We build driven feed units for a large maker of packaging machines, who asks us for a lower price every year. We need a 400 W AC servo motor with a holding brake, position feedback and two flying leads.

1. Volume is 20,000 a year. Aim for a purchase price of 110 euros, tools included, with room to fall 3 % a year.
2. It gives 1.27 N m continuously at 3000 rpm and 3.82 N m at peak, and runs up to 4500 rpm. Our drive is fed with 200 V and gives 2 A continuously and 6 A at peak.
3. It holds its rating in a room at 0 to 40 °C, bolted to an aluminium plate of 250 x 250 x 6 mm. The winding stays within insulation class B, 130 °C.
4. Mounting face: 60 mm square, pilot 50 h7 and 3 mm high, four 5.5 mm holes on a 70 mm circle. M5 cap screws go in from behind.
5. Shaft: 14 h6, ending 30 mm ahead of the face, with a 5 mm key.
6. The body reaches at most 135 mm behind the face. Both leads leave on one side. Mass is at most 2.1 kg with leads.
7. The shaft's end takes 245 N across and 74 N along, either way. Bearings last 15,000 hours at 3000 rpm.
8. Without power, the brake holds 1.27 N m. It releases on 24 V DC, less 10 %, and draws at most 8 W at 24 V.
9. Our drive supplies the feedback with 5 V. It reads analogue sine and cosine, an index and three commutation signals.
10. The leads reach at least 240 mm and end in round connectors, M15 x 1 for power and M17 x 1 for signals.
11. Protection is IP55, except at the shaft's opening.
12. The maker builds small electric motors and assembles them by hand. Nothing may be soldered once the housing is being closed.

---

**What 135 mm must hold**

The rating is 400 W / 314 rad/s = 1.27 N m; the peak is three times that. Behind the face I need a front bearing, the active core, a brake, a rear bearing and the feedback. The 60 mm face leaves about 56 mm for the stator. I choose a bore of 31 mm and a core 40 mm long. Rated torque then asks for a shear stress of 1.27 / (2π × 0.0155² × 0.040) = 21 kPa at the bore, and peak torque for 63 kPa. That calls for neodymium magnets and well-filled slots.

A 50 mm core would also fit, but it takes a quarter more magnet and sheet and a fifth more copper. The magnets already weigh 10 × 5.5 = 55 g, so the price decides for 40 mm.

**Short coil ends**

A distributed winding needs about 15 mm of overhang at each end. Coils wound on single teeth need 4 mm. The difference is some 22 mm and would bring this 118.5 mm body to about 140 mm, over the limit. So there are twelve teeth with one coil each.

The stator is split into twelve segments. In a one-piece ring the winding needle must pass between neighbouring coils, and here only 0.6 mm parts them. Each segment is wound in the open with 140 turns of 0.335 mm wire over moulded PBT insulators and polyester liners. Ribs and grooves then close the ring.

Ten poles on twelve slots give 60 small cogging steps a turn, against 24 with eight poles. Each phase has 2.75 ohm. I estimate 1.33 N m at 2 A and 3.85 N m at 6 A, warm.

The sheet is M400-50A, 0.5 mm thick. Thinner sheet would lose less at 250 Hz but costs more and needs more strokes. Sheets are stamped from varnished strip and leave the die as bonded stacks.

**Magnets at 4500 rpm**

The magnets are bonded on the flats of a laminated core. At 4500 rpm each pulls outward with 0.0055 kg × 0.0134 m × 471² = 16 N, or 0.06 MPa on its bond. A 0.2 mm glass-fibre wrap holds a magnet whose bond fails; all ten loose load it with 3 MPa. It leaves 0.4 mm of air to the stator.

**A brake inside the frame**

Behind the rear bearing the brake would need a second housing and another sealed joint. I put it ahead of that bearing, where the frame already surrounds it. It is 23.6 mm long from fixed plate to back.

It must close without power, so springs push an armature and a friction disc against a fixed plate. Six springs of 0.7 mm wire, compressed by 3.6 mm at 5.6 N/mm, give 120 N. Two faces of 19 mm mean radius hold 2 × 0.4 × 120 × 0.019 = 1.82 N m. The required 1.27 N m still holds at a friction value of 0.28, or 0.29 at the wear limit.

With one face, that low friction value would need 239 N of spring. I estimate the coil's pull, hot and at 21.6 V, at 210 N across a new gap of 0.13 mm and 140 N at the wear limit of 0.2 mm. One face therefore loses.

The disc is phenolic and floats on a sintered, toothed hub. Armature and fixed plate are blanked from one 3 mm strip and ground to 2.9 mm. Turned spacers set the gap and guide the armature.

**Shaft and bearings**

The bearing centres lie 88.2 mm apart, and the load acts 33.8 mm ahead of the front one. So 245 N across gives 339 N at the front and 94 N at the rear. I use a sealed 6202 and a sealed 6001.

The front outer ring is clamped between the flange and a pressed steel plate. The rear one slides, preloaded with 90 N by a wave washer. That is more than the 74 N of thrust, so a push unloads the balls only if heat and tolerances raise the washer by 0.13 mm; these are still to be summed. A pull adds to the preload: 164 N on the plate's three M2 screws, 55 N each. With this thrust the 6202 sees about 490 N, and (7600 / 490)³ million turns is about 20,000 hours at 3000 rpm.

Bending stress in the C45 shaft peaks in the relief groove behind the front bearing's seat. There 94 N × 84.2 mm on 306 mm³ gives 26 MPa before notch effects, and 78 MPa with a notch factor of 3; C45 endures about 250 MPa.

**Frame, heat and mounting screws**

The frame is an aluminium extrusion. A tube die-cast in one pull with 1° of draft would lose 1.4 mm over its 78.5 mm, out of a 2 mm wall. A steel frame of the same 56 cm³ would add 0.29 kg and conduct heat less well.

The copper loses 3 × 2² × 2.75 = 33 W cold, and I estimate 57 W in all at the rating. The stator is potted and the frame shrunk over it, so heat reaches the frame through resin and metal.

A flute along each corner lets the M5 screws in from behind. It leaves 4.4 mm beside the screw's axis, and the head needs 4.25 mm. Flange and rear bracket are die-cast A380 with turned seats; four M3 tie screws pull them onto the frame.

**Feedback that a hand can phase**

A magnetic sensor would sit about 25 mm behind the brake's coil and see its stray field each time it switches. I choose a lamp, a glass disc and a receiver. The disc turns with 0.7 mm of air on either side.

A flat on the shaft sets the disc roughly to the magnets. The lamp's base then turns 3° each way in its slots, which is 15 electrical degrees with five pole pairs.

**Closing without solder**

Loose wires would have to pass the armature and the disc. Instead a ring-shaped board joins the coils and carries a keyed header. The power lead ends in a resin block with two plugs, one for the phases and one for the brake. The phase plug stops 0.5 mm short of bottoming, so the bracket seats on the frame and never on the header. The resin block is wider than the frame's slot, so a pull on the lead ends on the frame.

The signal lead passes a grommet in the cover, with a cable tie under it. The cover is moulded PBT; its gasket is 1 mm thick, squeezed to 0.8 mm by stops at the screws. Connectors, bearings, magnets, lamp and receiver are bought.

**Order of assembly and service**

The potted stator goes into the warm frame, then the flange is fitted. The rotor enters from the front and is held by the bearing plate. The brake, built on the rear bracket, is released through its lead and pushed home while the shaft turns slowly. The rear bearing follows, because it cannot pass the brake's 16 mm bore. Circlip, encoder, gasket and cover come next, then the earth screw, the connectors and the key.

The encoder is reached by four screws. The brake is reached only by drawing the rear bearing, which is then replaced.

**Check against the brief**

1. Price: not costed. The short core, 0.5 mm sheet and extruded frame serve it. A costing with tools must show the 110 euros and the yearly 3 %.
2. Continuous torque: 1.33 N m estimated, to be tested. Peak: 3.85 N m estimated, under 1 % of margin, to be tested; a shortfall needs a longer core with fewer turns. At 4500 rpm the motor generates 0.665 × 471 / √3 = 181 V of about 200 V, so it gets there lightly loaded; torque at that speed is to be tested. Cold magnets add nearly a tenth, so the buyer must say whether the drive weakens the field.
3. Winding temperature: about 120 °C of 130 °C estimated, to be tested. This is the tightest thermal point.
4. Mounting face: sizes met, 60 mm square, pilot 50 h7 and 3 mm high, 5.5 mm holes on 70 mm. Room for the screw heads is met only at nominal sizes: 0.15 mm beside plain heads, and 0.04 mm beside knurled ones of up to 8.72 mm. Extrusions vary by more, so the flutes must be deepened.
5. Shaft and key: met, 14 h6, 30 mm, 5 mm key.
6. Length: met, 118.5 mm of 135 mm. Leads on one side: met, on top. Mass: met, under 1.9 kg of 2.1 kg.
7. Shaft loads and bearing life: met by calculation, about 20,000 hours of 15,000, for fatigue; the hot grease's life has yet to be calculated.
8. Holding: 1.82 N m at a friction value of 0.4; the lining's real value is to be tested. Power: met, 6.9 W of 8 W, 7.5 W at 0 °C. Release at 21.6 V: to be tested, since at the wear limit 140 N faces about 117 N of spring.
9. Feedback signals: met, sine, cosine, index and U V W from 5 V.
10. Leads: met, about 270 mm or more to the connectors' mouths, of 240 mm.
11. IP55: to be tested. The shaft's opening has only the bearing's own seal.
12. No soldering during closing: met, provided that the lamp's wires are joined to it beforehand.

Still open: only 0.8 mm of frame stands between each tie screw's hole and the stator's bore. Its stress from the shrink fit must be worked out before release.

design.py (build123d, millimetres) builds the pieces and their assembly, and ends with product, the parts list, where each made piece names the folder of its shop programs. Its other words: bodies: what moves as one, the first standing still; joins: how the copies of a body hold; joints: a tree, each at 0 in the pose drawn; after: joints that move first; stops: copies that meet at the end of a range; springs: their two ends; cables: drawn only; order: each copy with the way it comes from, and how far; show: about six seconds of the product at work; stands: false if it is held, hung or bolted down; mounted: what a wall, door or bench holds; in_place: wound, tied or threaded where it sits; carries: the load of its use; yearly: how many are made in a year; spec: the ratings, loads, sizes and flows of such a product; drives: what moves each axis. Part 1 of 3:

FILE: design.py
"""400 W AC servo motor, 60 mm frame, with a holding brake, an optical encoder and two flying leads.

Pieces are drawn about the shaft's axis: z runs rearward, y is up, and angles are seen from the rear.
A size that ends in _Z is a station, measured rearward from the mounting face.
"""

import math

from build123d import *


# Outside
SIDE = 60
FLAT_HALF = 19  # half the width of a side between its flutes
FLUTE_R = 9
EDGE_R = 1
LENGTH = 118.5
DRAFT = 1
CORE_DRAFT = 3.5
SHUT_DRAFT = 3  # where a mould's halves shut on each other
LEAD_IN = 0.3
SLIP = 0.03  # comes off a spigot
PRESS = 0.04  # goes on a pressed seat
SHRINK = 0.08  # goes on the stator, so that the warm frame still grips it
MOULD_PLAY = 0.15  # round a moulded peg or spigot, and in a moulded seat
BEARING_FIT = 0.01  # k5 on the shaft, H7 in the housing

# Front flange: IEC 72 style face, pilot 50 h7, four M5 on a 70 circle
FLANGE_T = 6
FLANGE_CORNER_R = 5
MOUNT_CIRCLE = 70
MOUNT_HOLE = 5.5
PILOT_D = 50
PILOT_BORE = 47.6
PILOT_H = 3
FRAME_Z = 10
SPIGOT_H = 2
SPIGOT_BORE = 52
SHOULDER_BORE = 31  # lets the rotor through
FLANGE_HUB_END = 11
FLANGE_POCKET = (20.5, 3)  # inner radius and floor station of the cored pockets
FLANGE_RIB = 4.5
LOBE_CORE = (3.2, 7)  # diameter and depth of the cores in the four lobes without a tie screw

# Bearing plate
PLATE_D = 47.2
PLATE_T = 0.8
PLATE_CUP_R = 18.2
PLATE_EMBOSS_R = 15
PLATE_EMBOSS_H = 0.5
PLATE_HOLE = 20.5
PLATE_SCREW_R = 21.5
PLATE_SCREW_ANGLES = (90, 210, 330)
PLATE_SCREW = (2, 6)
PLATE_GAP = 0.3  # under its rim, so that its screws, tightened evenly to 0.1 N m, clamp the bearing on the flange's shoulder

# Bearings: bore, outside, width
FRONT_BEARING = (15, 35, 11)  # 6202
FRONT_BEARING_Z = -1.7
REAR_BEARING = (12, 28, 8)  # 6001
REAR_BEARING_Z = 88
WAVE_WASHER_Z = REAR_BEARING_Z + REAR_BEARING[2]
WAVE_WASHER = (21, 27, 0.4, 0.9)  # bore, outside, sheet, working height; its 90 N outweigh the shaft's 74 N of thrust
WAVE_PRESS = 0.2  # it stands this far into the bearing, which it presses
SHIM = (20, 28, 0.5)  # DIN 988, picked to set the working height
CIRCLIP = (1.2, 2.9, 4.8, 2, 5.4)  # DIN 472 28: thickness, width, lugs, plier holes, gap
CIRCLIP_GROOVE = (29.4, 1.3, 2.1)  # diameter, width, bore behind it
CIRCLIP_Z = WAVE_WASHER_Z + WAVE_WASHER[3] + SHIM[2]  # takes the preload, and stops a pushed shaft after 0.5, short of receiver and armature

# Frame and rear bracket
BRACKET_Z = 88.5
BRACKET_T = 6
REAR_BORE = 55
FRAME_GROOVE = (290, 3, 29.2)  # angle, width and floor of the extruded groove that clocks the stator
SCREW_CIRCLE_R = 30.5
TIE_ANGLES = (60, 150, 240, 330)
TIE_SCREW = (3, 85)
TIE_SEAT = 2  # metal under a tie screw's head
TIE_NOTCH_R = 3.1
BRACKET_WEB = 2  # the web's rear face
BRACKET_POCKET_R = 25
BRACKET_HUB_D = 34
BASE_Z = CIRCLIP_Z + CIRCLIP[0] + CIRCLIP_GROOVE[2]  # the encoder base's seat
BASE_SCREW_R = 20.5
BASE_SCREW_ANGLES = (0, 180)
BASE_SCREW = (2.5, 6)
BASE_BOSS_D = 6.5
OUTLET_Z = 82
OUTLET_SLOT = 8.5  # open to the frame's rear end, where the bracket shuts it
SLOT_LEAD_IN = 0.6
EARTH_X = -15
EARTH_SCREW = (3, 5)
EARTH_WASHER = (3.2, 7, 0.5)  # DIN 137
EARTH_SPARE = 1.6  # pitches of thread past the tip, so that the hole stays blind

# Shaft: 14 h6 with a DIN 6885 keyway
SHAFT_D = 14
SHAFT_END_Z = -30
JOURNAL_Z = -3.8  # a hub that is pushed home stops here, clear of the bearing plate
KEY = (5, 5, 20)
KEYWAY_DEPTH = 3
KEYWAY_W = KEY[0] - 0.03  # P9
CENTRE_HOLE = (1.6, 3.5, 3)  # drill, its depth, mouth of the 60 degree cone
COLLAR_D = 20
CORE_SEAT_D = 17  # knurled
CORE_KEYWAY = (4.2, 7.6)  # width and floor height; it clocks the poles
NECK_D = 16.5
HUB_SEAT_D = 15
BRAKE_NECK_D = 14.5
STUB_D = 8
STUB_FIT = 0.01  # close, so that the code disc runs true
STUB_FLAT = 3.6  # its height; the set screw clocks the code disc on it
STUB_Z = 101.8
SHAFT_TAIL_Z = 108.3
RELIEF = (1.5, 0.2)  # width and depth at a ground shoulder

# Stator, 12 slots. Two neighbouring coils, wound opposite ways, lie in series, and two such pairs in parallel make a phase of 2.75 ohm.
# Warm, 2 A give 1.33 N m and 6 A give 3.85 N m. At its rating the motor loses 57 W, and in a 40 C room its potted winding reaches about 120 C.
SLOTS = 12
SHEET = 0.5
SHEETS = 80
END_SHEETS = 5  # of these, at each end, are cut back for the insulator's skirt
CORE_L = SHEETS * SHEET
CORE_Z = 17
CORE_END_Z = CORE_Z + CORE_L
STATOR_D = 56
STATOR_BORE = 31
TOOTH_W = 4.6
TIP_W = 6.2
TIP_X = 16
SLOT_X = (16.6, 24.5)  # along the tooth
SLOT_R = 0.5
RIB = (26.95, 0.5)  # place and radius of the rib and groove
RIB_PLAY = 0.04
PEG = (26.2, 3, 1.2, 3.5)  # place, length, width and depth of the insulator's peg; the gate on its tip ends in the core's empty slot
PEG_LEAD_IN = (0.5, 12)  # length and angle; the peg finds its slot ahead of the skirts
LINER_T = 0.25
LINER_L = CORE_L - 0.2  # lies between the two insulators and laps each skirt by 2.4
LINER_LEGS = (4.3, 6.3)  # how far its folds reach from the tooth's middle
LINER_TRIM = 0.1  # what trimming may leave on them
SKIRT_T = 0.8  # the insulator's skirt lines the slot's end, under the liner
SKIRT_L = END_SHEETS * SHEET
INSULATOR_T = 1
INSULATOR_H = 4
INSULATOR_R = (15.8, 27.1)
INSULATOR_W = (7.6, 12)  # inner and outer coil support
BRIDGE_R = 0.6
COIL_LAYERS = ((18.1, 1.65), (19.3, 2), (20.5, 2.3), (21.7, 2.6), (SLOT_X[1] - LINER_T, 2.95))  # where a step ends, and its build; 0.6 of resin parts two coils
COIL_WIRE = 0.37  # over its enamel
PIN = (1, 4.5, 2.5)  # diameter, length, depth in the insulator
PIN_GRIP = 0.01
PIN_AT = (25.55, 3.35)
PIN_BOSS_D = 2.6
BOARD_SEAT = 4.5  # over the core's end
BOARD_SEAT_W = 1.6
RING_BOARD = (33, 54.4, 1)  # bore, outside, thickness
PIN_HOLE = 1.3
PHASE_Y = 23
PHASE_PITCH = 4
PHASE_PADS = [(k * PHASE_PITCH, PHASE_Y) for k in (-1, 0, 1)]  # U, V, W
PHASE_PIN = (0.8, 9.2, 1.2)  # diameter, length, tail through the board
PHASE_CONTACT = (1.4, 8.9)  # diameter, length
PHASE_HOLE = 1
PHASE_HEADER = (12.4, 3.6, 8.5)  # width, height, length; with its plug it carries the phases past the brake's moving parts
PHASE_WALL = 0.6
PHASE_PLUG = (5, 3, 1.5)  # lengths of nose, collar and tail
PHASE_ROOM = 0.5  # ahead of the plug's nose and collar, so that the bracket seats on the frame and never on the header
POTTING_Z = (12.3, 63.4)
POTTING_BORE = 31.1
STATOR_KEY = (2.7, 28.8)  # width and tip of the resin's key in the frame's groove
WIRE_D = 1.3
BRAKE_WIRE_D = 1

# Rotor. Ten crowned poles on twelve slots cog by under 0.02 N m from peak to peak.
POLES = 10
ROTOR_FLATS = 24  # across the core's flats
ROTOR_RIB = (0.75, 0.5)  # width and height between two magnets
CORE_TAB = (CORE_KEYWAY[0] - 0.1, CORE_KEYWAY[1] + 0.1)
MAGNET_D = 29.8
MAGNET = (6.9, 11, CORE_L - 0.4)  # width, crown radius, length
MAGNET_GLUE = 0.03
WRAP_D = 30.2
BALANCE_RING = (29.5, 2)  # outside, thickness; drilled into when the rotor is balanced

# Brake. Six springs of 20 N on two faces of 19 mm mean radius hold 1.82 N m at the lining's friction value of 0.4, and 1.27 N m at 0.28.
# At 120 C and only 21.6 V the coil pulls 210 N across the widest new gap, and 140 N at the wear limit of 0.2.
BRAKE_D = 54
BRAKE_BORE = 16
BRAKE_L = 14.7
BRAKE_SEAT = 0.8  # in front of the bracket's face, in a recess of its spigot
BRAKE_Z = BRACKET_Z - BRAKE_SEAT - BRAKE_L
BRAKE_PILOT = (51, 1.4)  # diameter, length
BEARING_ROOM = (REAR_BEARING[1] + 1, 0.3)  # diameter and depth of the recess in its back, where the rear bearing floats
BRAKE_GAP = 0.1  # to 0.13: spacers are picked to suit the ground armature and the faced disc
COIL_GROOVE = (25, 40, 11.7)  # inner, outer, depth
BRAKE_CIRCLE_R = 23.2
SPACER_ANGLES = (30, 150, 270)
SPRING_ANGLES = (0, 60, 120, 180, 240, 300)
BRAKE_MOUNT_R = 22
BRAKE_MOUNT_ANGLES = (45, 135, 225, 315)
BRAKE_MOUNT_SCREW = (2.5, 8)
BRAKE_SCREW = (3, 12)
SPRING = (4.5, 0.7, 10, 13.6, 8)  # outside, wire, fitted length, free length, active coils
SPRING_POCKET = 4.7
WIRE_WAY = (14.4, 20.7)  # width and floor height of the channel over the brake
TERMINAL_WAY = (6.4, 17)  # width and floor height of the slot that lets the bobbin's terminals in
TERMINAL_BLOCK = (6, 17.2, 20.2, 2.4)  # on the bobbin's rear flange: width, underside, top, length
BRAKE_PIN = (0.8, 6.5, 2.4)  # diameter, length, depth in the bobbin
BRAKE_PIN_X = 1.5
BOBBIN_T = 0.9  # at the flanges' rims
BOBBIN_TAPER = 0.15
BOBBIN_L = COIL_GROOVE[2] - 0.4
BOBBIN_D = COIL_GROOVE[1] - 0.4
BOBBIN_Z = BRAKE_Z + COIL_GROOVE[2] - BOBBIN_L
TERMINAL_AT = BOBBIN_L - BOBBIN_T - BOBBIN_TAPER  # where the block begins on the bobbin
BRAKE_PIN_Z = BOBBIN_Z + TERMINAL_AT + TERMINAL_BLOCK[3] / 2
BRAKE_COIL_D = BOBBIN_D - 0.2
BRAKE_PLATE_T = 2.9  # armature and fixed plate: 3 mm strip, ground
ARMATURE_BORE = BRAKE_BORE
ARMATURE_PLAY = 0.2  # round each spacer
COUNTERSINK_D = 6.8
FIXED_PLATE_BORE = 31
DISC = (35, 41, 3, 0.3)  # friction face's inner and outer diameter, thickness, relief inside it; the spacers centre its rim within 0.2
DISC_BOSS = (29, 2)  # diameter and height; it lengthens the teeth
SPLINE = (16, 21, 24, 2.4, 1.4)  # teeth, root and tip diameter, a tooth's width at root and tip
SPLINE_PLAY = 0.1
SPLINE_LEAD_IN = 0.6  # on tips and flanks of hub and disc
PUNCH_LAND = 0.15
BRAKE_HUB_L = 6.5  # ends 0.8 short of the armature
HUB_PRESS = 0.04  # the top of its band, about s6 in the hub's H7
SPACER_D = 5
SPACER_BORE = 3.2
SPACER_L = DISC[2] + BRAKE_PLATE_T + BRAKE_GAP
ARMATURE_Z = BRAKE_Z - BRAKE_GAP - BRAKE_PLATE_T
DISC_Z = ARMATURE_Z - DISC[2]
FIXED_PLATE_Z = DISC_Z - BRAKE_PLATE_T
BRAKE_HUB_Z = 62.7

# Encoder
BASE = (16, 46, 2)  # bore, outside, thickness
BASE_SPIGOT = (24, 1.8)  # bore, length; it stays clear of the circlip
BASE_PLAY = 0.06  # round the spigot and the board's pegs
BASE_TURN = 3  # each way in its slots, to phase the encoder
PEG_ANGLES = (200, 340)
BOARD_PEG = (1.5, 1.9, 3)  # diameter, height, its post's diameter
POST_R = 19
POST_ANGLES = (30, 150, 270)
POST_D = 5
POST_HOLE = 2  # at its mouth; a wide pilot, since the glass-filled post hardly stretches
BOARD_SCREW = (2.2, 9.5)
TRACK_R = 12.5
LAMP_ANGLE = 315
LAMP = (4.7, 4.4)  # TO-46 can with a lens
LAMP_FLANGE = (5.4, 0.4)
LAMP_LEAD = (0.45, 2.54, 1.1, 5)  # diameter, pitch, drop and reach of its two bent leads
LAMP_SEAT = 2.6  # over the base's underside
LEAD_GROOVE = (1.3, 1.6)  # width and depth, one for each lead
LAMP_BOSS_D = 7.5
DISC_HUB = ((14, 5.6), (17, 6.6), (10, 7.6))  # diameter and end of boss, flange and spigot
SET_SCREW = (3, 3)
SET_SCREW_AT = DISC_HUB[0][1] / 2
CODE_DISC = (10, 30, 0.8)
CODE_DISC_Z = STUB_Z + DISC_HUB[1][1]
BOARD_Z = 110.8
BOARD = (44, 1.6)
BOARD_TOP = 13.5  # its upper edge
BOARD_NOTCH = (22, 8)  # width and floor height
BOARD_HOLE = 2.4
DRIVER_NOTCH = 6  # over each base screw
RECEIVER = (4, 0.9)
SOCKET = (4.25, 2.95)  # depth and height of a JST SH socket, 1 mm pitch
SIGNAL_SOCKET_Y = BOARD_NOTCH[1] - 0.8  # its mouth
LAMP_SOCKET_R = 19  # its mouth
SIGNAL_WAYS = 12
SIGNAL_PINS = 10
PLUG_BACK = 2  # how far a plug stands out of its socket
PLUG_WIRE_AT = 1.7  # over the board

# Cover
GASKET_T = 1
GASKET_SQUEEZE = 0.2
STOP_D = 4  # round each cover screw, so that it seats on the bracket and not on rubber
GASKET_HOLE = STOP_D + 0.1
STOP_H = GASKET_T - GASKET_SQUEEZE
COVER_Z = BRACKET_Z + BRACKET_T + STOP_H
COVER_H = LENGTH - COVER_Z
COVER_LIP = 6.7
COVER_WALL = 2
CROWN_ARM = 11.4  # half width of the crown's four arms
CROWN_SQUARE = 22.4
CROWN_R = 3
COVER_SCREW_ANGLES = (30, 120, 210, 300)
COVER_SCREW = (2.5, 12)
GROMMET_Z = 109.5
GROMMET_NECK = 8  # at the slot's closed end; the grommet's lip laps the slot's mouth by 1 a side
RUBBER_SQUEEZE = 0.25  # a side, in a wall and on a cable
GROMMET_W = 12
GROMMET_L = 20.5
GROMMET_LIP = 1
GROMMET_BOOT = (8.5, 7.5, 7)  # diameter at foot and top, height
GROMMET_RIBS = (3, 4.7, 6.4)  # heights
GROMMET_RIB = (8.6, 0.8)  # diameter, width

# Leads
ENCODER_CABLE_D = 6
GROMMET_BORE = ENCODER_CABLE_D - 2 * RUBBER_SQUEEZE
POWER_CABLE_D = 8.5  # the sleeving round the cable and the earth wire
POWER_JACKET_D = 5
SLEEVE_D = 10
SLEEVE_NECK_D = 9.2  # round the boot and the earth wire
OUTLET_FLANGE = (18, 5, 1)  # width, reach ahead of the lead, thickness
OUTLET_BOOT = (9, 7.5, 16)  # diameter at foot and top, height
OUTLET_BORE = POWER_JACKET_D - 2 * RUBBER_SQUEEZE
OUTLET_NECK = 2.4  # its depth in the frame's slot
OUTLET_CUP = (6.6, 6, 8)  # resin in the boot: diameter at foot and top, height over the frame
JACKET_Y = 31.5  # where the jacket ends in the resin
LEAD_BLOCK = (13.6, 21)  # width and underside of the resin that anchors the lead under the frame's wall
BRAKE_PLUG = (5.6, 3.5, 2.2)  # width, height, length
LUG = (5.5, 0.8, 3, 3.5)  # ring, sheet, barrel's diameter and length
EARTH_GRIP = LUG[1] + EARTH_WASHER[2]
LUG_RISE = 30
LUG_KNEE = 4.7
LUG_TURN = 25
TIE_BAND = (2.5, 1)  # width, thickness
TIE_BAND_BORE = 7.2  # drawn tight on the boot
TIE_BAND_HEAD = (3, 4, 4.5)
TIE_BAND_AT = 9  # over the frame's top
TIE_BAND_TURN = 35
LEAD_TIE_AT = COVER_WALL + GROMMET_LIP + TIE_BAND_HEAD[2] / 2  # under the grommet, where it takes a pull on the encoder lead
SLEEVE_LAP = 5.5  # over the boot

# Connectors, measured from the mouth: M17 x 1 with six quick-lock lands for the encoder, M15 x 1 for power
ENCODER_PLUG = dict(nose=15, thread=17, body=20, nut=19, flats=18, ring=10.5, shoulder=16, nut_from=42, length=52, cable=ENCODER_CABLE_D, recess=7, tip=0.5, flats_at=-33, lands=6)
POWER_PLUG = dict(nose=13, thread=15, body=19, nut=18.5, flats=17, ring=12, shoulder=18, nut_from=44, length=55, cable=POWER_CABLE_D, recess=7, tip=1.5, flats_at=90, lands=0)
ENCODER_PLUG_AT = ((-12.5, -91.5, 10), 123.5, 0, 15)  # mouth, heading, rise, roll
POWER_PLUG_AT = ((-59.7, -49, 6.6), 118.5, 11, 50)
O_RING_CORD = 1.5
GLAND_THREAD = 6
GLAND_WALL = 1.5
SEAL_SQUEEZE = 0.5
JACKET_END = 38
CONTACT = (1, 19)  # diameter, length

PITCH = {2: 0.4, 2.5: 0.45, 3: 0.5}
CLEARANCE_HOLE = {2: 2.2, 2.5: 2.7, 3: 3.4}
PAN_HEAD = {2: (4, 1.6), 2.2: (4.2, 1.8), 2.5: (5, 2.1), 3: (5.6, 2.4)}
CAP_HEAD = {2.5: (4.5, 2), 3: (5.5, 2.5)}  # diameter, key
ON_FACE = (Align.CENTER, Align.CENTER, Align.MIN)
UNDER_FACE = (Align.CENTER, Align.CENTER, Align.MAX)


def polar(radius, angle):
    return radius * math.cos(math.radians(angle)), radius * math.sin(math.radians(angle))


def circle_of(radius, angles, z=0):
    return [(*polar(radius, angle), z) for angle in angles]


def quartered(corners):
    """The corners (x, y, radius) of one quarter, repeated round the axis."""
    return [(x * c - y * s, x * s + y * c, r) for c, s in ((1, 0), (0, 1), (-1, 0), (0, -1)) for x, y, r in corners]


def corner_arc(before, corner, after):
    """Start, middle and end of a corner's arc; a sharp corner is its point alone."""
    point = Vector(corner[:2])
    if len(corner) < 3 or not corner[2]:
        return [point]
    back, on = ((Vector(other[:2]) - point).normalized() for other in (before, after))
    half = math.radians(back.get_angle(on)) / 2
    tangent, rise = corner[2] / math.tan(half), corner[2] / math.sin(half) - corner[2]
    return [point + back * tangent, point + (back + on).normalized() * rise, point + on * tangent]


def outline(corners, plane=Plane.XY):
    """A polygon whose corners (x, y) or (x, y, radius) are sharp or rounded."""
    arcs = [corner_arc(corners[k - 1], corner, corners[(k + 1) % len(corners)]) for k, corner in enumerate(corners)]
    edges = []
    for before, arc in zip([arcs[-1], *arcs], arcs):
        edges.append(Edge.make_line(before[-1], arc[0]))
        if len(arc) > 1:
            edges.append(Edge.make_three_point_arc(*arc))
    face = Face(Wire(edges))
    return plane * (face if face.normal_at().Z > 0 else -face)


def section(corners):
    """Half a section (radius, z) to revolve."""
    return outline(corners, Plane.XZ)


def tap_depths(screw, grip, spare=2):
    """Depth of thread and of drilling for a screw (diameter, length) that passes through grip."""
    pitch = PITCH[screw[0]]
    return round(screw[1] - grip + spare * pitch, 1), round(screw[1] - grip + 2 * spare * pitch, 1)


def tapped_hole(screw, grip, spare=2):
    """Solid of a blind tapped hole that goes down from z = 0."""
    thread, drilled = tap_depths(screw, grip, spare)
    major, core = screw[0] / 2, (screw[0] - PITCH[screw[0]]) / 2
    with BuildPart() as hole:
        revolve(section([(0, 0), (major, 0), (major, -thread), (core, -thread), (core, -drilled), (0, -drilled - core / math.tan(math.radians(70)))]), Axis.Z)
    return hole.part


def frame_corners():
    return quartered([(SIDE / 2, FLAT_HALF, EDGE_R), (FLAT_HALF, FLAT_HALF, FLUTE_R), (FLAT_HALF, SIDE / 2, EDGE_R)])


def crown_corners(inset=0):
    side, arm, square = SIDE / 2 - inset, CROWN_ARM - inset, CROWN_SQUARE - inset
    tip, hollow, lobe = 1.5 - inset / 8, CROWN_R + inset, CROWN_R - inset / 2
    return quartered([(side, arm, tip), (square, arm, hollow), (square, square, lobe), (arm, square, hollow), (arm, side, tip)])


# Housing


def floor_edges(part, z):
    return [edge for floor in part.faces().filter_by(Plane.XY) if abs(floor.center().Z - z) < 0.01 for edge in floor.edges()]


def flange_pocket():
    """The three cored pockets between the bearing's hub and the spigot, at the hub's end."""
    with BuildSketch() as pocket:
        Circle(SPIGOT_BORE / 2)
        Circle(FLANGE_POCKET[0], mode=Mode.SUBTRACT)
        with PolarLocations(PLATE_SCREW_R, len(PLATE_SCREW_ANGLES), PLATE_SCREW_ANGLES[0]):
            Rectangle(SIDE / 4, FLANGE_RIB, mode=Mode.SUBTRACT)
        fillet(pocket.vertices(), 1.8)
    return Plane.XY.offset(FLANGE_HUB_END) * pocket.sketch


def flange_casting():
    """The flange's as-cast faces."""
    with BuildPart() as casting:
        parting = Plane.XY.offset(FLANGE_T)
        with BuildSketch(parting):
            RectangleRounded(SIDE, SIDE, FLANGE_CORNER_R)
        extrude(amount=-FLANGE_T, taper=DRAFT)
        extrude(outline(frame_corners(), parting), amount=FRAME_Z - FLANGE_T, taper=DRAFT)
        with Locations((0, 0, FRAME_Z)):
            Cylinder((STATOR_D - SLIP) / 2, SPIGOT_H, align=ON_FACE)
        with Locations((0, 0, FLANGE_HUB_END)):
            Cone(SPIGOT_BORE / 2, SPIGOT_BORE / 2 + 0.2, SPIGOT_H, align=ON_FACE, mode=Mode.SUBTRACT)
        extrude(flange_pocket(), amount=FLANGE_POCKET[1] - FLANGE_HUB_END, taper=CORE_DRAFT, mode=Mode.SUBTRACT)
        with BuildSketch(Plane.XY.offset(FRAME_Z)):
            with Locations(*circle_of(SCREW_CIRCLE_R, COVER_SCREW_ANGLES)):
                Circle(LOBE_CORE[0] / 2)
        extrude(amount=-LOBE_CORE[1], taper=2, mode=Mode.SUBTRACT)
        fillet(floor_edges(casting, FLANGE_POCKET[1]), 0.9)
    return casting.part


def make_front_flange():
    seat, shoulder = (FRONT_BEARING[1] + BEARING_FIT) / 2, FRONT_BEARING_Z + FRONT_BEARING[2]
    pilot, spigot = (PILOT_D - BEARING_FIT) / 2, (STATOR_D - SLIP) / 2
    with BuildPart() as flange:
        add(flange_casting())
        revolve(section([(PILOT_BORE / 2, 0), (PILOT_BORE / 2, -PILOT_H), (pilot - LEAD_IN, -PILOT_H), (pilot, LEAD_IN - PILOT_H), (pilot, 0)]), Axis.Z)
        revolve(section([
            (0, 0), (PILOT_BORE / 2, 0), (PILOT_BORE / 2, PLATE_GAP), (seat + LEAD_IN, PLATE_GAP), (seat, PLATE_GAP + LEAD_IN), (seat, shoulder),
            (SHOULDER_BORE / 2, shoulder), (SHOULDER_BORE / 2, FLANGE_HUB_END), (0, FLANGE_HUB_END),
        ]), Axis.Z, mode=Mode.SUBTRACT)
        chamfer(flange.edges().filter_by(GeomType.CIRCLE).group_by(Axis.Z)[-1].filter_by(lambda edge: abs(edge.radius - spigot) < 0.01), LEAD_IN)
        with PolarLocations(MOUNT_CIRCLE / 2, 4, 45):
            Hole(MOUNT_HOLE / 2)
        with Locations(*circle_of(PLATE_SCREW_R, PLATE_SCREW_ANGLES, PLATE_GAP)):
            add(tapped_hole(PLATE_SCREW, PLATE_T + PLATE_GAP), rotation=(180, 0, 0), mode=Mode.SUBTRACT)
        with Locations(*circle_of(SCREW_CIRCLE_R, TIE_ANGLES, FRAME_Z)):
            add(tapped_hole(TIE_SCREW, BRACKET_Z + TIE_SEAT - FRAME_Z), mode=Mode.SUBTRACT)
    return flange.part


def plate_profile():
    """The bearing plate's inner face, (radius, z, bend radius) from the axis outward."""
    cup, top = FRONT_BEARING_Z, FRONT_BEARING_Z - PLATE_EMBOSS_H
    return [(0, top, 0), (PLATE_EMBOSS_R - 1, top, 0.8), (PLATE_EMBOSS_R, cup, 1.6), (PLATE_CUP_R - 0.3, cup, 0.6), (PLATE_CUP_R + 0.3, 0, 1.4), (PLATE_D / 2, 0, 0)]


def plate_outer_profile():
    """The same line one thickness further out."""
    inner, outer = plate_profile(), []
    ways = [math.atan2(b[1] - a[1], b[0] - a[0]) for a, b in zip(inner, inner[1:])]
    for (r, z, bend), before, after in zip(inner, [ways[0], *ways], [*ways, ways[-1]]):
        mitre, mean = PLATE_T / math.cos((after - before) / 2), (after + before) / 2
        outer.append((r + mitre * math.sin(mean), z - mitre * math.cos(mean), bend and bend + math.copysign(PLATE_T, after - before)))
    return outer


def make_bearing_plate():
    with BuildPart() as plate:
        revolve(section(plate_profile() + plate_outer_profile()[::-1]), Axis.Z)
        Hole(PLATE_HOLE / 2)
        with Locations(*circle_of(PLATE_SCREW_R, PLATE_SCREW_ANGLES)):
            Hole(CLEARANCE_HOLE[PLATE_SCREW[0]] / 2)
    return plate.part


def frame_bore():
    """The frame's bore (radius, z) from its front end: the stator's seat, its shoulder, and the rear spigot's seat."""
    front, rear, shoulder, end = STATOR_D / 2, REAR_BORE / 2, CORE_END_Z - FRAME_Z, BRACKET_Z - FRAME_Z
    return [(front + LEAD_IN, 0), (front, LEAD_IN), (front, shoulder), (rear, shoulder), (rear, end - LEAD_IN), (rear + LEAD_IN, end)]


def radial_key(angle, width, tip):
    """A rounded bar from inside the frame's bore out to the radius tip."""
    return Rot(0, 0, angle) * outline([(STATOR_D / 2 - width, -width / 2), (tip, -width / 2, 0.5), (tip, width / 2, 0.5), (STATOR_D / 2 - width, width / 2)])


def make_frame():
    half, flare, reach = OUTLET_SLOT / 2, SLOT_LEAD_IN, BRACKET_Z - OUTLET_Z
    with BuildPart() as frame:
        extrude(outline(frame_corners()), amount=BRACKET_Z - FRAME_Z)
        revolve(section([(0, 0), *frame_bore(), (0, BRACKET_Z - FRAME_Z)]), Axis.Z, mode=Mode.SUBTRACT)
        extrude(radial_key(*FRAME_GROOVE), amount=BRACKET_Z - FRAME_Z, mode=Mode.SUBTRACT)
        with Locations(*circle_of(SCREW_CIRCLE_R, TIE_ANGLES)):
            Hole(CLEARANCE_HOLE[TIE_SCREW[0]] / 2)
        top = Plane((0, SIDE / 2, OUTLET_Z - FRAME_Z), (1, 0, 0), (0, 1, 0))
        with BuildSketch(top):  # the outlet's slot
            Circle(half)
            add(outline([(half, 0), (half, flare - reach), (half + flare, -reach), (-half - flare, -reach), (-half, flare - reach), (-half, 0)]))
        extrude(amount=-SIDE / 4, mode=Mode.SUBTRACT)
        with Locations(top):
            with Locations((EARTH_X, 0)):
                add(tapped_hole(EARTH_SCREW, EARTH_GRIP, EARTH_SPARE), mode=Mode.SUBTRACT)
    return frame.part


def bracket_casting():
    """The rear bracket's as-cast faces."""
    hub_end = BASE_Z - BRACKET_Z
    with BuildPart() as casting:
        extrude(outline(frame_corners()), amount=BRACKET_T, taper=DRAFT)
        with BuildSketch(Plane.XY.offset(BRACKET_T)):
            Circle(BRACKET_POCKET_R)
        extrude(amount=BRACKET_WEB - BRACKET_T, taper=CORE_DRAFT, mode=Mode.SUBTRACT)
        with BuildSketch(Plane.XY.offset(BRACKET_WEB)) as hub:
            Circle(BRACKET_HUB_D / 2)
            SlotCenterToCenter(2 * BASE_SCREW_R, BASE_BOSS_D, rotation=BASE_SCREW_ANGLES[0])
            fillet(hub.vertices().filter_by(lambda v: abs(abs(v.Y) - BASE_BOSS_D / 2) < 0.01 and abs(v.X) < BRACKET_HUB_D / 2), 1.5)
        extrude(amount=hub_end - BRACKET_WEB, taper=2)
        fillet(floor_edges(casting, BRACKET_WEB), 0.5)
        x, y = polar(SCREW_CIRCLE_R, TIE_ANGLES[-1] + 180)
        with BuildSketch(Plane.XY.offset(TIE_SEAT)):
            with PolarLocations(0, 4):
                with Locations((x + TIE_NOTCH_R, y - TIE_NOTCH_R)):
                    RectangleRounded(SIDE / 4, SIDE / 4, TIE_NOTCH_R, align=(Align.MAX, Align.MIN))
        extrude(amount=BRACKET_T, taper=-2, mode=Mode.SUBTRACT)
    return casting.part


def bracket_bore():
    """(radius, z) from the spigot's end: the brake's recess and seat, then the bearing's bore."""
    recess, seat, end = BRAKE_PILOT[0] / 2, (REAR_BEARING[1] + BEARING_FIT) / 2, BASE_Z - BRACKET_Z
    return [(recess + LEAD_IN, -SPIGOT_H), (recess, LEAD_IN - SPIGOT_H), (recess, -BRAKE_SEAT), (seat, -BRAKE_SEAT), (seat, end - LEAD_IN), (seat + LEAD_IN, end)]


def make_rear_bracket():
    spigot, end = (REAR_BORE - SLIP) / 2, BASE_Z - BRACKET_Z
    with BuildPart() as bracket:
        add(bracket_casting())
        revolve(section([(0, 0), (0, -SPIGOT_H), (spigot - LEAD_IN, -SPIGOT_H), (spigot, LEAD_IN - SPIGOT_H), (spigot, 0)]), Axis.Z)
        revolve(section([(0, -SPIGOT_H), *bracket_bore(), (0, end)]), Axis.Z, mode=Mode.SUBTRACT)
        with Locations((0, 0, end - CIRCLIP_GROOVE[2])):
            Cylinder(CIRCLIP_GROOVE[0] / 2, CIRCLIP_GROOVE[1], align=UNDER_FACE, mode=Mode.SUBTRACT)
        with Locations(*circle_of(SCREW_CIRCLE_R, TIE_ANGLES)):
            Hole(CLEARANCE_HOLE[TIE_SCREW[0]] / 2)
        with Locations(*circle_of(SCREW_CIRCLE_R, COVER_SCREW_ANGLES)):
            Hole(COVER_SCREW[0] / 2)
        with Locations(*circle_of(BRAKE_MOUNT_R, BRAKE_MOUNT_ANGLES)):
            Hole(CLEARANCE_HOLE[BRAKE_MOUNT_SCREW[0]] / 2)
        with Locations(*circle_of(BASE_SCREW_R, BASE_SCREW_ANGLES, end)):
            add(tapped_hole(BASE_SCREW, BASE[2]), mode=Mode.SUBTRACT)
    return bracket.part


def make_gasket():
    with BuildPart() as gasket:
        extrude(outline(frame_corners()), amount=GASKET_T)
        Hole(BRACKET_POCKET_R)
        with Locations(*circle_of(SCREW_CIRCLE_R, COVER_SCREW_ANGLES)):
            Hole(GASKET_HOLE / 2)
    return gasket.part


def cover_outside():
    with BuildPart() as skin:
        extrude(outline(crown_corners()), amount=COVER_H)
        draft(skin.faces().filter_by(Plane.XY, reverse=True), Plane.XY, DRAFT)
        fillet(skin.edges().group_by(Axis.Z)[-1], 0.8)
        extrude(outline(frame_corners()), amount=COVER_LIP, taper=DRAFT)
        with Locations(*circle_of(SCREW_CIRCLE_R, COVER_SCREW_ANGLES)):
            Cylinder(STOP_D / 2, STOP_H, align=UNDER_FACE)
    return skin.part


def cover_inside():
    """The room in the cover, its screw holes, the cores of its four blind ears, and the grommet's slot."""
    with BuildPart() as room:
        extrude(outline(crown_corners(COVER_WALL)), amount=COVER_H - COVER_WALL)
        draft(room.faces().filter_by(Plane.XY, reverse=True), Plane.XY, DRAFT)
        fillet(room.edges().group_by(Axis.Z)[-1], 0.5)
        with Locations(*circle_of(SCREW_CIRCLE_R, COVER_SCREW_ANGLES, -STOP_H)):
            Cone(1.43, 1.35, COVER_LIP + STOP_H, align=ON_FACE)
        with Locations(*circle_of(SCREW_CIRCLE_R, TIE_ANGLES)):
            Cone(2, 1.85, COVER_LIP - COVER_WALL, align=ON_FACE)
        extrude(grommet_slot(Plane.XZ.offset(-SIDE / 2)), amount=2 * COVER_WALL, dir=(0, -1, 0))
    return room.part


def grommet_slot(plane, over=0):
    """A U that opens toward the gasket. The mould shuts along its flanks, and they wedge the grommet."""
    half, centre = GROMMET_NECK / 2 + over, GROMMET_Z - COVER_Z
    mouth = half + (centre + half) * math.tan(math.radians(SHUT_DRAFT))
    return outline([(mouth, 0), (half, centre + half, half - 0.5), (-half, centre + half, half - 0.5), (-mouth, 0)], plane)


def make_encoder_cover():
    with BuildPart() as cover:
        add(cover_outside())
        add(cover_inside(), mode=Mode.SUBTRACT)
    return cover.part


def make_grommet():
    """z = 0 at the gasket, y = 0 on the cover's top."""
    centre, (foot, top, high) = GROMMET_Z - COVER_Z, GROMMET_BOOT
    on_cable = Plane((0, 0, centre), (1, 0, 0), (0, 1, 0))
    with BuildPart() as grommet:
        extrude(grommet_slot(Plane.XZ, RUBBER_SQUEEZE), amount=COVER_WALL, dir=(0, -1, 0))
        lip = [(GROMMET_W / 2, 0), (GROMMET_W / 2, GROMMET_L, 1), (-GROMMET_W / 2, GROMMET_L, 1), (-GROMMET_W / 2, 0)]
        for y in (GROMMET_LIP, -COVER_WALL):
            extrude(outline(lip, Plane.XZ.offset(-y)), amount=GROMMET_LIP, dir=(0, -1, 0))
        with Locations(on_cable.offset(GROMMET_LIP)):
            Cone(foot / 2, top / 2 + 0.1, high - GROMMET_LIP, align=ON_FACE)
        with Locations(*[on_cable.offset(height) for height in GROMMET_RIBS]):
            Cylinder(GROMMET_RIB[0] / 2, GROMMET_RIB[1])
        with Locations(on_cable):
            Hole(GROMMET_BORE / 2)
    return grommet.part


def outlet_cup():
    """(radius, z) of the room for resin in the outlet."""
    foot, top, high = OUTLET_CUP
    return [(foot / 2, -OUTLET_NECK), (top / 2, high)]


def outlet_bore():
    return [*outlet_cup(), (OUTLET_BORE / 2, OUTLET_CUP[2]), (OUTLET_BORE / 2, OUTLET_BOOT[2])]


def make_power_outlet():
    """z = 0 on the frame's top, y toward the shaft's end. Its neck is squeezed in the frame's slot and against the bracket."""
    (wide, ahead, thick), (foot, top, high) = OUTLET_FLANGE, OUTLET_BOOT
    neck, behind = OUTLET_SLOT / 2 + RUBBER_SQUEEZE, BRACKET_Z - OUTLET_Z + RUBBER_SQUEEZE
    with BuildPart() as outlet:
        extrude(outline([(wide / 2, -behind, 1), (wide / 2, ahead, 1), (-wide / 2, ahead, 1), (-wide / 2, -behind, 1)]), amount=thick)
        with BuildSketch():
            Circle(neck)
            Rectangle(2 * neck, behind, align=(Align.CENTER, Align.MAX))
            add(outline([(neck, SLOT_LEAD_IN - behind), (neck + SLOT_LEAD_IN, -behind), (-neck - SLOT_LEAD_IN, -behind), (-neck, SLOT_LEAD_IN - behind)]))
        extrude(amount=-OUTLET_NECK)
        revolve(section([(0, thick), (foot / 2, thick), (top / 2, TIE_BAND_AT), (top / 2, high, 0.5), (0, high)]), Axis.Z)
        revolve(section([(0, -OUTLET_NECK), *outlet_bore(), (0, high)]), Axis.Z, mode=Mode.SUBTRACT)
    return outlet.part


def phase_outline(inset=0):
    """Header and plug across their pins; the two bevelled corners are their key."""
    half, high = PHASE_HEADER[0] / 2 - inset, PHASE_HEADER[1] / 2 - inset
    bevel = 1.2 - 0.6 * inset
    return outline([(half, high), (-half, high), (-half, bevel - high), (bevel - half, -high), (half - bevel, -high), (half, bevel - high)])


def make_phase_header():
    """z = 0 on the connection board."""
    length, nose = PHASE_HEADER[2], PHASE_PLUG[0]
    with BuildPart() as header:
        extrude(phase_outline(), amount=length)
        extrude(Plane.XY.offset(length) * phase_outline(PHASE_WALL), amount=-nose, mode=Mode.SUBTRACT)
        with GridLocations(PHASE_PITCH, 0, len(PHASE_PADS), 1):
            Hole(PHASE_PIN[0] / 2)
    return header.part


def make_phase_plug():
    """z = 0 on its collar's front face."""
    nose, collar, tail = PHASE_PLUG
    with BuildPart() as plug:
        extrude(Plane.XY.offset(-nose) * phase_outline(PHASE_WALL), amount=nose + collar + tail)
        chamfer(plug.edges().group_by(Axis.Z)[0], 0.5)
        extrude(phase_outline(), amount=collar)
        with Locations((0, 0, collar + tail)):
            with GridLocations(PHASE_PITCH, 0, len(PHASE_PADS), 1):
                CounterBoreHole(PHASE_HOLE / 2, PHASE_CONTACT[0] / 2, PHASE_CONTACT[1])
    return plug.part


def make_phase_contact():
    """z = 0 at its crimp's end."""
    d, length = PHASE_CONTACT
    with BuildPart() as contact:
        Cylinder(d / 2, length, align=UNDER_FACE)
        with Locations((0, 0, -length)):
            Cylinder(PHASE_PIN[0] / 2, length / 2, align=ON_FACE, mode=Mode.SUBTRACT)
    return contact.part


def make_brake_plug():
    """z = 0 at its mouth."""
    wide, high, long = BRAKE_PLUG
    with BuildPart() as plug:
        Box(wide, long, high, align=ON_FACE)
        with GridLocations(2 * BRAKE_PIN_X, 0, 2, 1):
            Cylinder(BRAKE_PIN[0] / 2, high, align=ON_FACE, mode=Mode.SUBTRACT)
            Cone(BRAKE_PIN[0] / 2 + LEAD_IN, BRAKE_PIN[0] / 2, LEAD_IN, align=ON_FACE, mode=Mode.SUBTRACT)
    return plug.part


def power_cores():
    """Each core's diameter, its start at a plug, its heading there, and its place (x, z) in the jacket: U, V, W and the brake's pair."""
    phases = [(WIRE_D, (x, y, PHASE_PLUG_Z + sum(PHASE_PLUG[1:])), (0, 0, 1), (x / PHASE_PITCH, -0.2 if x else -1.05)) for x, y in PHASE_PADS]
    return phases + [(BRAKE_WIRE_D, (side * BRAKE_PIN_X, LEAD_BLOCK[1] + BRAKE_PLUG[1], BRAKE_PIN_Z), (0, 1, 0), (side * 0.55, 1)) for side in (1, -1)]


def make_lead_potting():
    """Resin round the jacket's end, the cores and both plugs. It is wider than the frame's slot, so that a pull on the lead ends on the frame. It stands at its station."""
    wide, low = LEAD_BLOCK
    front, rear = PHASE_PLUG_Z + PHASE_PLUG[1], BRACKET_Z - SPIGOT_H - 0.1
    upright = Pos(0, SIDE / 2, OUTLET_Z) * UPRIGHT
    with BuildPart() as cup:
        revolve(section([(0, low + 1 - SIDE / 2), (OUTLET_CUP[0] / 2, low + 1 - SIDE / 2), *outlet_cup(), (0, OUTLET_CUP[2])]), Axis.Z)
        with Locations((0, 0, OUTLET_CUP[2])):
            Hole(POWER_JACKET_D / 2, SIDE / 2 + OUTLET_CUP[2] - JACKET_Y)
    with BuildPart() as potting:
        with BuildSketch(Plane.XY.offset(front)):
            add(outline([(wide / 2, low, 0.5), (wide / 2, SIDE), (-wide / 2, SIDE), (-wide / 2, low, 0.5)]))
            Circle(REAR_BORE / 2 - 0.1, mode=Mode.INTERSECT)
        extrude(amount=rear - front)
        add(upright * cup.part)
        extrude(Pos(0, PHASE_Y, front) * phase_outline(PHASE_WALL), amount=PHASE_PLUG[2], mode=Mode.SUBTRACT)
        with Locations((0, low, BRAKE_PIN_Z)):
            Box(*BRAKE_PLUG, align=(Align.CENTER, Align.MIN, Align.CENTER), mode=Mode.SUBTRACT)
        for d, start, heading, (x, z) in power_cores():
            path = Edge.make_spline([start, (x, JACKET_Y, OUTLET_Z + z)], [heading, (0, 1, 0)])
            with BuildSketch(Plane(start, z_dir=heading)):
                Circle(d / 2 + 0.1)
            sweep(path=path, mode=Mode.SUBTRACT)
    return potting.part


# Shaft and rotor


def shaft_steps():
    """Diameter, from, to, and where the relief of a ground seat lies (-1 in front, 1 behind, 0 none)."""
    collar, hub_end = FRONT_BEARING_Z + FRONT_BEARING[2], BRAKE_HUB_Z + BRAKE_HUB_L + LEAD_IN
    return [
        (SHAFT_D - BEARING_FIT / 2, SHAFT_END_Z, JOURNAL_Z, 0),
        (FRONT_BEARING[0] + BEARING_FIT / 2, JOURNAL_Z, collar, 1),
        (COLLAR_D, collar, CORE_Z - BALANCE_RING[1], 0),
        (CORE_SEAT_D + PRESS, CORE_Z - BALANCE_RING[1], CORE_END_Z + BALANCE_RING[1] + 1, 0),
        (NECK_D, CORE_END_Z + BALANCE_RING[1] + 1, BRAKE_HUB_Z, 0),
        (HUB_SEAT_D + HUB_PRESS, BRAKE_HUB_Z, hub_end, -1),
        (BRAKE_NECK_D, hub_end, REAR_BEARING_Z, 0),
        (REAR_BEARING[0] + BEARING_FIT / 2, REAR_BEARING_Z, STUB_Z, -1),
        (STUB_D - STUB_FIT, STUB_Z, SHAFT_TAIL_Z, 0),
    ]


def shaft_profile(steps, reliefs=True):
    """(radius, z) along the shaft, with a lead-in on the outer corner of every step."""
    points, (wide, deep) = [], RELIEF
    for before, (d, start, end, relief), after in zip([(0,), *steps], steps, [*steps[1:], (0,)]):
        r = d / 2
        first, last = (step if step < 1.5 * LEAD_IN else LEAD_IN for step in (r - before[0] / 2, r - after[0] / 2))
        if relief < 0 and reliefs:
            points += [(r - deep, start), (r - deep, start + wide), (r, start + wide)]
        else:
            points += [(r - first, start), (r, start + first)] if first > 0 else [(r, start)]
        if relief > 0 and reliefs:
            points += [(r, end - wide), (r - deep, end - wide), (r - deep, end)]
        else:
            points += [(r, end - last), (r - last, end)] if last > 0 else [(r, end)]
    return [p for p, q in zip(points, [None, *points]) if not q or math.dist(p, q) > 1e-6]


def keyway_floor():
    return Plane((0, SHAFT_D / 2 - KEYWAY_DEPTH, SHAFT_END_Z), (0, 0, 1), (0, 1, 0))


def make_shaft():
    drill, depth, mouth = CENTRE_HOLE
    centre = [(mouth / 2, 0), (drill / 2, (mouth - drill) / 2 / math.tan(math.radians(30))), (drill / 2, depth - drill / 2 / math.tan(math.radians(59))), (0, depth)]
    with BuildPart() as shaft:
        revolve(section([*[(r, SHAFT_END_Z + z) for r, z in centre[::-1]], *shaft_profile(shaft_steps()), *[(r, SHAFT_TAIL_Z - z) for r, z in centre]]), Axis.Z)
        with BuildSketch(keyway_floor()):
            SlotCenterToCenter(2 * KEY[2], KEYWAY_W)
        extrude(amount=KEY[1], mode=Mode.SUBTRACT)
        with BuildSketch(Plane((0, CORE_KEYWAY[1], 0), (0, 0, 1), (0, 1, 0))):
            SlotCenterPoint(((CORE_Z + BRAKE_HUB_Z) / 2, 0), (CORE_Z, 0), CORE_KEYWAY[0])
        extrude(amount=KEY[1], mode=Mode.SUBTRACT)
        with Locations((0, STUB_FLAT, STUB_Z + 1)):
            Box(STUB_D, STUB_D, STUB_D, align=(Align.CENTER, Align.MIN, Align.MIN), mode=Mode.SUBTRACT)
    return shaft.part


def make_key():
    with BuildPart() as key:
        Box(KEY[2], KEY[0], KEY[1], align=ON_FACE)
        chamfer(key.edges(), 0.3)
    return key.part


def pole_angles():
    return [90 + k * 360 / POLES for k in range(POLES)]


def make_rotor_lamination():
    corner = pole_angles()[0] + 180 / POLES
    with BuildPart() as lamination:
        with BuildSketch():
            RegularPolygon(ROTOR_FLATS / 2, POLES, major_radius=False, rotation=corner)
            with PolarLocations(ROTOR_FLATS / 2 / math.cos(math.pi / POLES), POLES, corner):
                RectangleRounded(2 * ROTOR_RIB[1], ROTOR_RIB[0], 0.3)
            Circle(CORE_SEAT_D / 2, mode=Mode.SUBTRACT)
            with Locations((0, CORE_TAB[1])):
                RectangleRounded(CORE_TAB[0], ROTOR_FLATS / 8, 0.3, align=(Align.CENTER, Align.MIN))
        extrude(amount=SHEET)
    return lamination.part


def make_magnet():
    """Flat underneath, and crowned more sharply than the rotor."""
    wide, crown, long = MAGNET
    with BuildPart() as magnet:
        with BuildSketch():
            with Locations((MAGNET_D / 2 - crown, 0)):
                Circle(crown)
            with Locations((ROTOR_FLATS / 2 + MAGNET_GLUE, 0)):
                Rectangle(crown, wide, align=(Align.MIN, Align.CENTER), mode=Mode.INTERSECT)
        extrude(amount=long)
    return magnet.part


def make_ring(bore, outside, length):
    with BuildPart() as ring:
        Cylinder(outside / 2, length, align=ON_FACE)
        Hole(bore / 2)
    return ring.part


def make_balance_ring():
    return make_ring(CORE_SEAT_D, *BALANCE_RING)


def make_magnet_wrap():
    return make_ring(MAGNET_D, WRAP_D, CORE_L)


# Stator. A segment's tooth lies along +x.


def slot_corners(side):
    """One slot's wall, from the tooth's tip to the yoke's edge."""
    (tip, yoke), flank = SLOT_X, side * TOOTH_W / 2
    return [(0, side * TIP_W / 2), (TIP_X, side * TIP_W / 2), (tip, flank), (yoke, flank, SLOT_R), (yoke, side * SIDE), (0, side * SIDE)]

def segment_sketch():
    half = 180 / SLOTS
    with BuildSketch() as segment:
        Polygon((0, 0), polar(SIDE, -half), polar(SIDE, half), align=None)
        Circle((STATOR_D + SHRINK) / 2, mode=Mode.INTERSECT)
        Circle(STATOR_BORE / 2, mode=Mode.SUBTRACT)
        add([outline(slot_corners(side)) for side in (1, -1)], mode=Mode.SUBTRACT)
        with Locations(polar(RIB[0], -half)):
            Circle(RIB[1])
        with Locations(polar(RIB[0], half)):
            Circle(RIB[1] + RIB_PLAY / 2, mode=Mode.SUBTRACT)
        with Locations((PEG[0], 0)):
            SlotOverall(PEG[1], PEG[2], rotation=90, mode=Mode.SUBTRACT)
    return segment.sketch


def make_stator_lamination():
    with BuildPart() as lamination:
        extrude(segment_sketch(), amount=SHEET)
    return lamination.part


def make_end_lamination():
    """Its slots are cut back for the insulator's skirts, which leaves it no tips."""
    yoke, flank = SLOT_X[1] + SKIRT_T, TOOTH_W / 2 - SKIRT_T
    with BuildPart() as lamination:
        with BuildSketch():
            add(segment_sketch())
            add([outline([(0, side * flank), (yoke, side * flank, SLOT_R), (yoke, side * SIDE), (0, side * SIDE)]) for side in (1, -1)], mode=Mode.SUBTRACT)
            with Locations(polar(RIB[0], 180 / SLOTS)):  # the groove runs out into the slot
                Rectangle(SKIRT_T, 2 * RIB[1] + RIB_PLAY, align=(Align.MAX, Align.CENTER), mode=Mode.SUBTRACT)
        extrude(amount=SHEET)
    return lamination.part


def lining(side, inset, thick, legs):
    """A U in the slot, whose hollow face lies inset from the slot's wall."""
    tip, yoke, flank = SLOT_X[0] + inset, SLOT_X[1] - inset, TOOTH_W / 2 + inset
    hollow = SLOT_R - inset
    corners = [
        (tip - thick, legs[0], 0), (tip - thick, flank - thick, SLOT_R), (yoke + thick, flank - thick, SLOT_R), (yoke + thick, legs[1], 0),
        (yoke, legs[1], 0), (yoke, flank, hollow), (tip, flank, hollow), (tip, legs[0], 0),
    ]
    return outline([(x, side * y, r) for x, y, r in corners])


def make_slot_liner():
    with BuildPart() as liner:
        extrude(lining(1, LINER_T, LINER_T, LINER_LEGS), amount=LINER_L / 2, both=True)
    return liner.part


def make_insulator():
    """z = 0 on the core's end."""
    inner, outer, bridge = SLOT_X[0] + LINER_T, SLOT_X[1] - LINER_T, TOOTH_W / 2 + LINER_T
    pins = [(PIN_AT[0], side * PIN_AT[1]) for side in (1, -1)]
    with BuildPart() as insulator:
        top = [(bridge, 0), (bridge, INSULATOR_T, BRIDGE_R), (-bridge, INSULATOR_T, BRIDGE_R), (-bridge, 0)]
        extrude(outline(top, Plane.YZ.offset(inner - 0.2)), amount=outer - inner + 0.4)
        with BuildSketch():  # inner coil support
            Rectangle(inner, INSULATOR_W[0], align=(Align.MIN, Align.CENTER))
            Circle(INSULATOR_R[0], mode=Mode.SUBTRACT)
        extrude(amount=INSULATOR_H, taper=DRAFT)
        with BuildSketch():  # plate on the yoke
            with Locations((outer, 0)):
                Rectangle(SIDE, INSULATOR_W[1], align=(Align.MIN, Align.CENTER))
            Circle(INSULATOR_R[1], mode=Mode.INTERSECT)
        extrude(amount=INSULATOR_T)
        with BuildSketch(Plane.XY.offset(INSULATOR_T)):  # outer coil support with the two pin bosses
            with Locations((outer, 0)):
                Rectangle(INSULATOR_T, INSULATOR_W[1], align=(Align.MIN, Align.CENTER))
            for x, y in pins:
                with Locations((x, y)):
                    Circle(PIN_BOSS_D / 2)
                    Rectangle(x - outer, PIN_BOSS_D, align=(Align.MAX, Align.CENTER))
        extrude(amount=INSULATOR_H - INSULATOR_T)
        with Locations((outer + INSULATOR_T / 2, 0, INSULATOR_H)):  # seat of the connection board
            Box(INSULATOR_T, BOARD_SEAT_W, BOARD_SEAT - INSULATOR_H, align=ON_FACE)
        with Locations(*[(x, y, INSULATOR_H) for x, y in pins]):
            Hole((PIN[0] - PIN_GRIP) / 2, PIN[2])
        with BuildSketch():
            with Locations((PEG[0], 0)):
                SlotOverall(PEG[1] - MOULD_PLAY, PEG[2] - MOULD_PLAY, rotation=90)
        peg = extrude(amount=PEG_LEAD_IN[0] - PEG[3])
        extrude(peg.faces().sort_by(Axis.Z)[0], amount=PEG_LEAD_IN[0], taper=PEG_LEAD_IN[1])
        for side in (1, -1):  # skirts
            extrude(lining(side, 0, SKIRT_T, [w / 2 for w in INSULATOR_W]), amount=-SKIRT_L)
    return insulator.part


def make_coil():
    """Centred on the core's length; both ends of the wire are wrapped round the rear pins."""
    wide, long, start = TOOTH_W + 2 * LINER_T, CORE_L + 2 * INSULATOR_T, SLOT_X[0] + LINER_T
    with BuildPart() as coil:
        for end, build in COIL_LAYERS:
            with BuildSketch(Plane.YZ.offset(start)):
                RectangleRounded(wide + 2 * build, long + 2 * build, BRIDGE_R + build)
                RectangleRounded(wide, long, BRIDGE_R, mode=Mode.SUBTRACT)
            extrude(amount=end - start)
            start = end
        roots = [Vector(start - 0.8, side * 1.2) for side in (1, -1)]
        with BuildSketch(Plane.XY.offset(CORE_L / 2 + INSULATOR_H)):
            for side, root in zip((1, -1), roots):
                pin = Vector(PIN_AT[0], side * PIN_AT[1])
                SlotCenterPoint((pin + root) / 2, pin, COIL_WIRE)
                with Locations(pin):
                    Circle(PIN[0] / 2 + COIL_WIRE)
                    Circle(PIN[0] / 2, mode=Mode.SUBTRACT)
        extrude(amount=BOARD_SEAT - INSULATOR_H)
        with Locations(*[(root.X, root.Y, CORE_L / 2 + INSULATOR_H) for root in roots]):  # where the wire leaves the winding
            Cylinder(COIL_WIRE / 4, COIL_WIRE)
    return coil.part


def make_terminal_pin():
    with BuildPart() as pin:
        Cylinder(PIN[0] / 2, PIN[1], align=ON_FACE)
    return pin.part


def tooth_angles():
    return [90 + (k + 0.5) * 360 / SLOTS for k in range(SLOTS)]


def pin_places():
    """Both ends of each coil, tooth by tooth."""
    radius, aside = math.hypot(*PIN_AT), math.degrees(math.atan2(PIN_AT[1], PIN_AT[0]))
    return [polar(radius, angle + side * aside) for angle in tooth_angles() for side in (-1, 1)]


def make_connection_board():
    with BuildPart() as board:
        Cylinder(RING_BOARD[1] / 2, RING_BOARD[2], align=ON_FACE)
        Hole(RING_BOARD[0] / 2)
        with Locations(*pin_places()):
            Hole(PIN_HOLE / 2)
        with Locations(*PHASE_PADS):
            Hole(PHASE_HOLE / 2)
    return board.part


def make_potting():
    """The resin, drawn in under vacuum, fills the slots and lies round both coil ends and the board. Both its ends bear on the frame. It stands at its station."""
    front, rear = POTTING_Z
    inner, outer, bridge = SLOT_X[0] + LINER_T, SLOT_X[1] - LINER_T, TOOTH_W + 2 * LINER_T
    with BuildPart() as wound_tooth:
        with BuildSketch(Plane.XY.offset(CORE_L / 2)):
            Rectangle(inner, INSULATOR_W[0], align=(Align.MIN, Align.CENTER))
            Circle(INSULATOR_R[0], mode=Mode.SUBTRACT)
            with Locations((outer, 0)):
                Rectangle(SIDE, INSULATOR_W[1], align=(Align.MIN, Align.CENTER))
            Circle(INSULATOR_R[1], mode=Mode.INTERSECT)
        extrude(amount=INSULATOR_H)
        with Locations((SLOT_X[0], 0, CORE_L / 2)):  # the skirts' legs behind the tip
            Box(SKIRT_T, INSULATOR_W[0], SKIRT_L, align=(Align.MAX, Align.CENTER, Align.MAX))
        with Locations((outer + INSULATOR_T / 2, 0, CORE_L / 2)):
            Box(INSULATOR_T, BOARD_SEAT_W, BOARD_SEAT, align=ON_FACE)
        mirror(about=Plane.XY)
        start = inner
        for end, build in COIL_LAYERS:
            with BuildSketch(Plane.YZ.offset(start)):
                RectangleRounded(bridge + 2 * build, CORE_L + 2 * (INSULATOR_T + build), BRIDGE_R + build)
            extrude(amount=end - start)
            start = end
        with BuildSketch():  # the tooth with its liners
            tip, (short, long) = SLOT_X[0] - LINER_TRIM, (LINER_LEGS[0], LINER_LEGS[1] + LINER_TRIM)
            add(outline([(0, TIP_W / 2), (tip, TIP_W / 2), (tip, short), (inner, short), (inner, bridge / 2), (outer, bridge / 2), (outer, long), (SLOT_X[1], long), (SLOT_X[1], 0), (0, 0)]))
            mirror(about=Plane.XZ)
        extrude(amount=CORE_L / 2, both=True)
    with BuildPart() as potting:
        rim = (REAR_BORE + SHRINK) / 2
        revolve(section([(0, CORE_END_Z), (rim, CORE_END_Z), (rim, rear - 1), (rim - 0.5, rear), (0, rear)]), Axis.Z)
        extrude(Pos(0, 0, CORE_END_Z) * radial_key(FRAME_GROOVE[0], *STATOR_KEY), amount=rear - 2 - CORE_END_Z)
        extrude(Pos(0, 0, rear - 2) * radial_key(FRAME_GROOVE[0], *STATOR_KEY), amount=1.5, taper=15)
        with Locations((0, 0, front)):
            Cylinder((STATOR_D + SHRINK) / 2, CORE_Z - front, align=ON_FACE)
        with BuildSketch(Plane.XY.offset(CORE_Z)):
            RegularPolygon(SLOT_X[1], SLOTS, major_radius=False, rotation=tooth_angles()[0] + 180 / SLOTS)
        extrude(amount=CORE_L)
        Hole(POTTING_BORE / 2)
        with Locations((0, 0, CORE_Z + CORE_L / 2)):
            with PolarLocations(0, SLOTS, tooth_angles()[0]):
                add(wound_tooth.part, mode=Mode.SUBTRACT)
        with Locations((0, 0, CORE_END_Z + INSULATOR_H)):  # the wire ends and the board
            add(make_ring(RING_BOARD[0], RING_BOARD[1], BOARD_SEAT - INSULATOR_H + RING_BOARD[2]), mode=Mode.SUBTRACT)
        with Locations(*[(x, y, CORE_END_Z + INSULATOR_H) for x, y in pin_places()]):
            Cylinder(PIN[0] / 2, PIN[1] - PIN[2], align=ON_FACE, mode=Mode.SUBTRACT)
        extrude(Pos(0, PHASE_Y, RING_BOARD_Z) * phase_outline(), amount=PHASE_HEADER[2], mode=Mode.SUBTRACT)
    return potting.part


# Brake


def channel(width, floor):
    return outline([(width / 2, floor), (width / 2, SIDE), (-width / 2, SIDE), (-width / 2, floor)])


def brake_body_profile():
    pilot, outside, (inner, outer, depth) = (BRAKE_PILOT[0] - SLIP) / 2, BRAKE_D / 2, COIL_GROOVE
    step, room, floor = BRAKE_L - BRAKE_PILOT[1], BEARING_ROOM[0] / 2, BRAKE_L - BEARING_ROOM[1]
    return [
        (BRAKE_BORE / 2, 0), (inner / 2, 0), (inner / 2, depth), (outer / 2, depth), (outer / 2, 0), (outside - LEAD_IN, 0), (outside, LEAD_IN),
        (outside, step - LEAD_IN), (outside - LEAD_IN, step), (pilot, step), (pilot, BRAKE_L - LEAD_IN), (pilot - LEAD_IN, BRAKE_L),
        (room + LEAD_IN, BRAKE_L), (room, floor), (BRAKE_BORE / 2, floor),
    ]


def make_brake_body():
    """z = 0 on the pole faces."""
    with BuildPart() as body:
        revolve(section(brake_body_profile()), Axis.Z)
        with Locations(*circle_of(BRAKE_CIRCLE_R, SPRING_ANGLES)):
            Hole(SPRING_POCKET / 2, SPRING[2] - BRAKE_GAP)
        with Locations(*circle_of(BRAKE_CIRCLE_R, SPACER_ANGLES)):
            add(tapped_hole(BRAKE_SCREW, BRAKE_PLATE_T + SPACER_L), rotation=(180, 0, 0), mode=Mode.SUBTRACT)
        with Locations(*circle_of(BRAKE_MOUNT_R, BRAKE_MOUNT_ANGLES, BRAKE_L)):
            add(tapped_hole(BRAKE_MOUNT_SCREW, BRAKE_SEAT + BRACKET_WEB), mode=Mode.SUBTRACT)
        for size in (WIRE_WAY, TERMINAL_WAY):
            extrude(channel(*size), amount=BRAKE_L, mode=Mode.SUBTRACT)
    return body.part
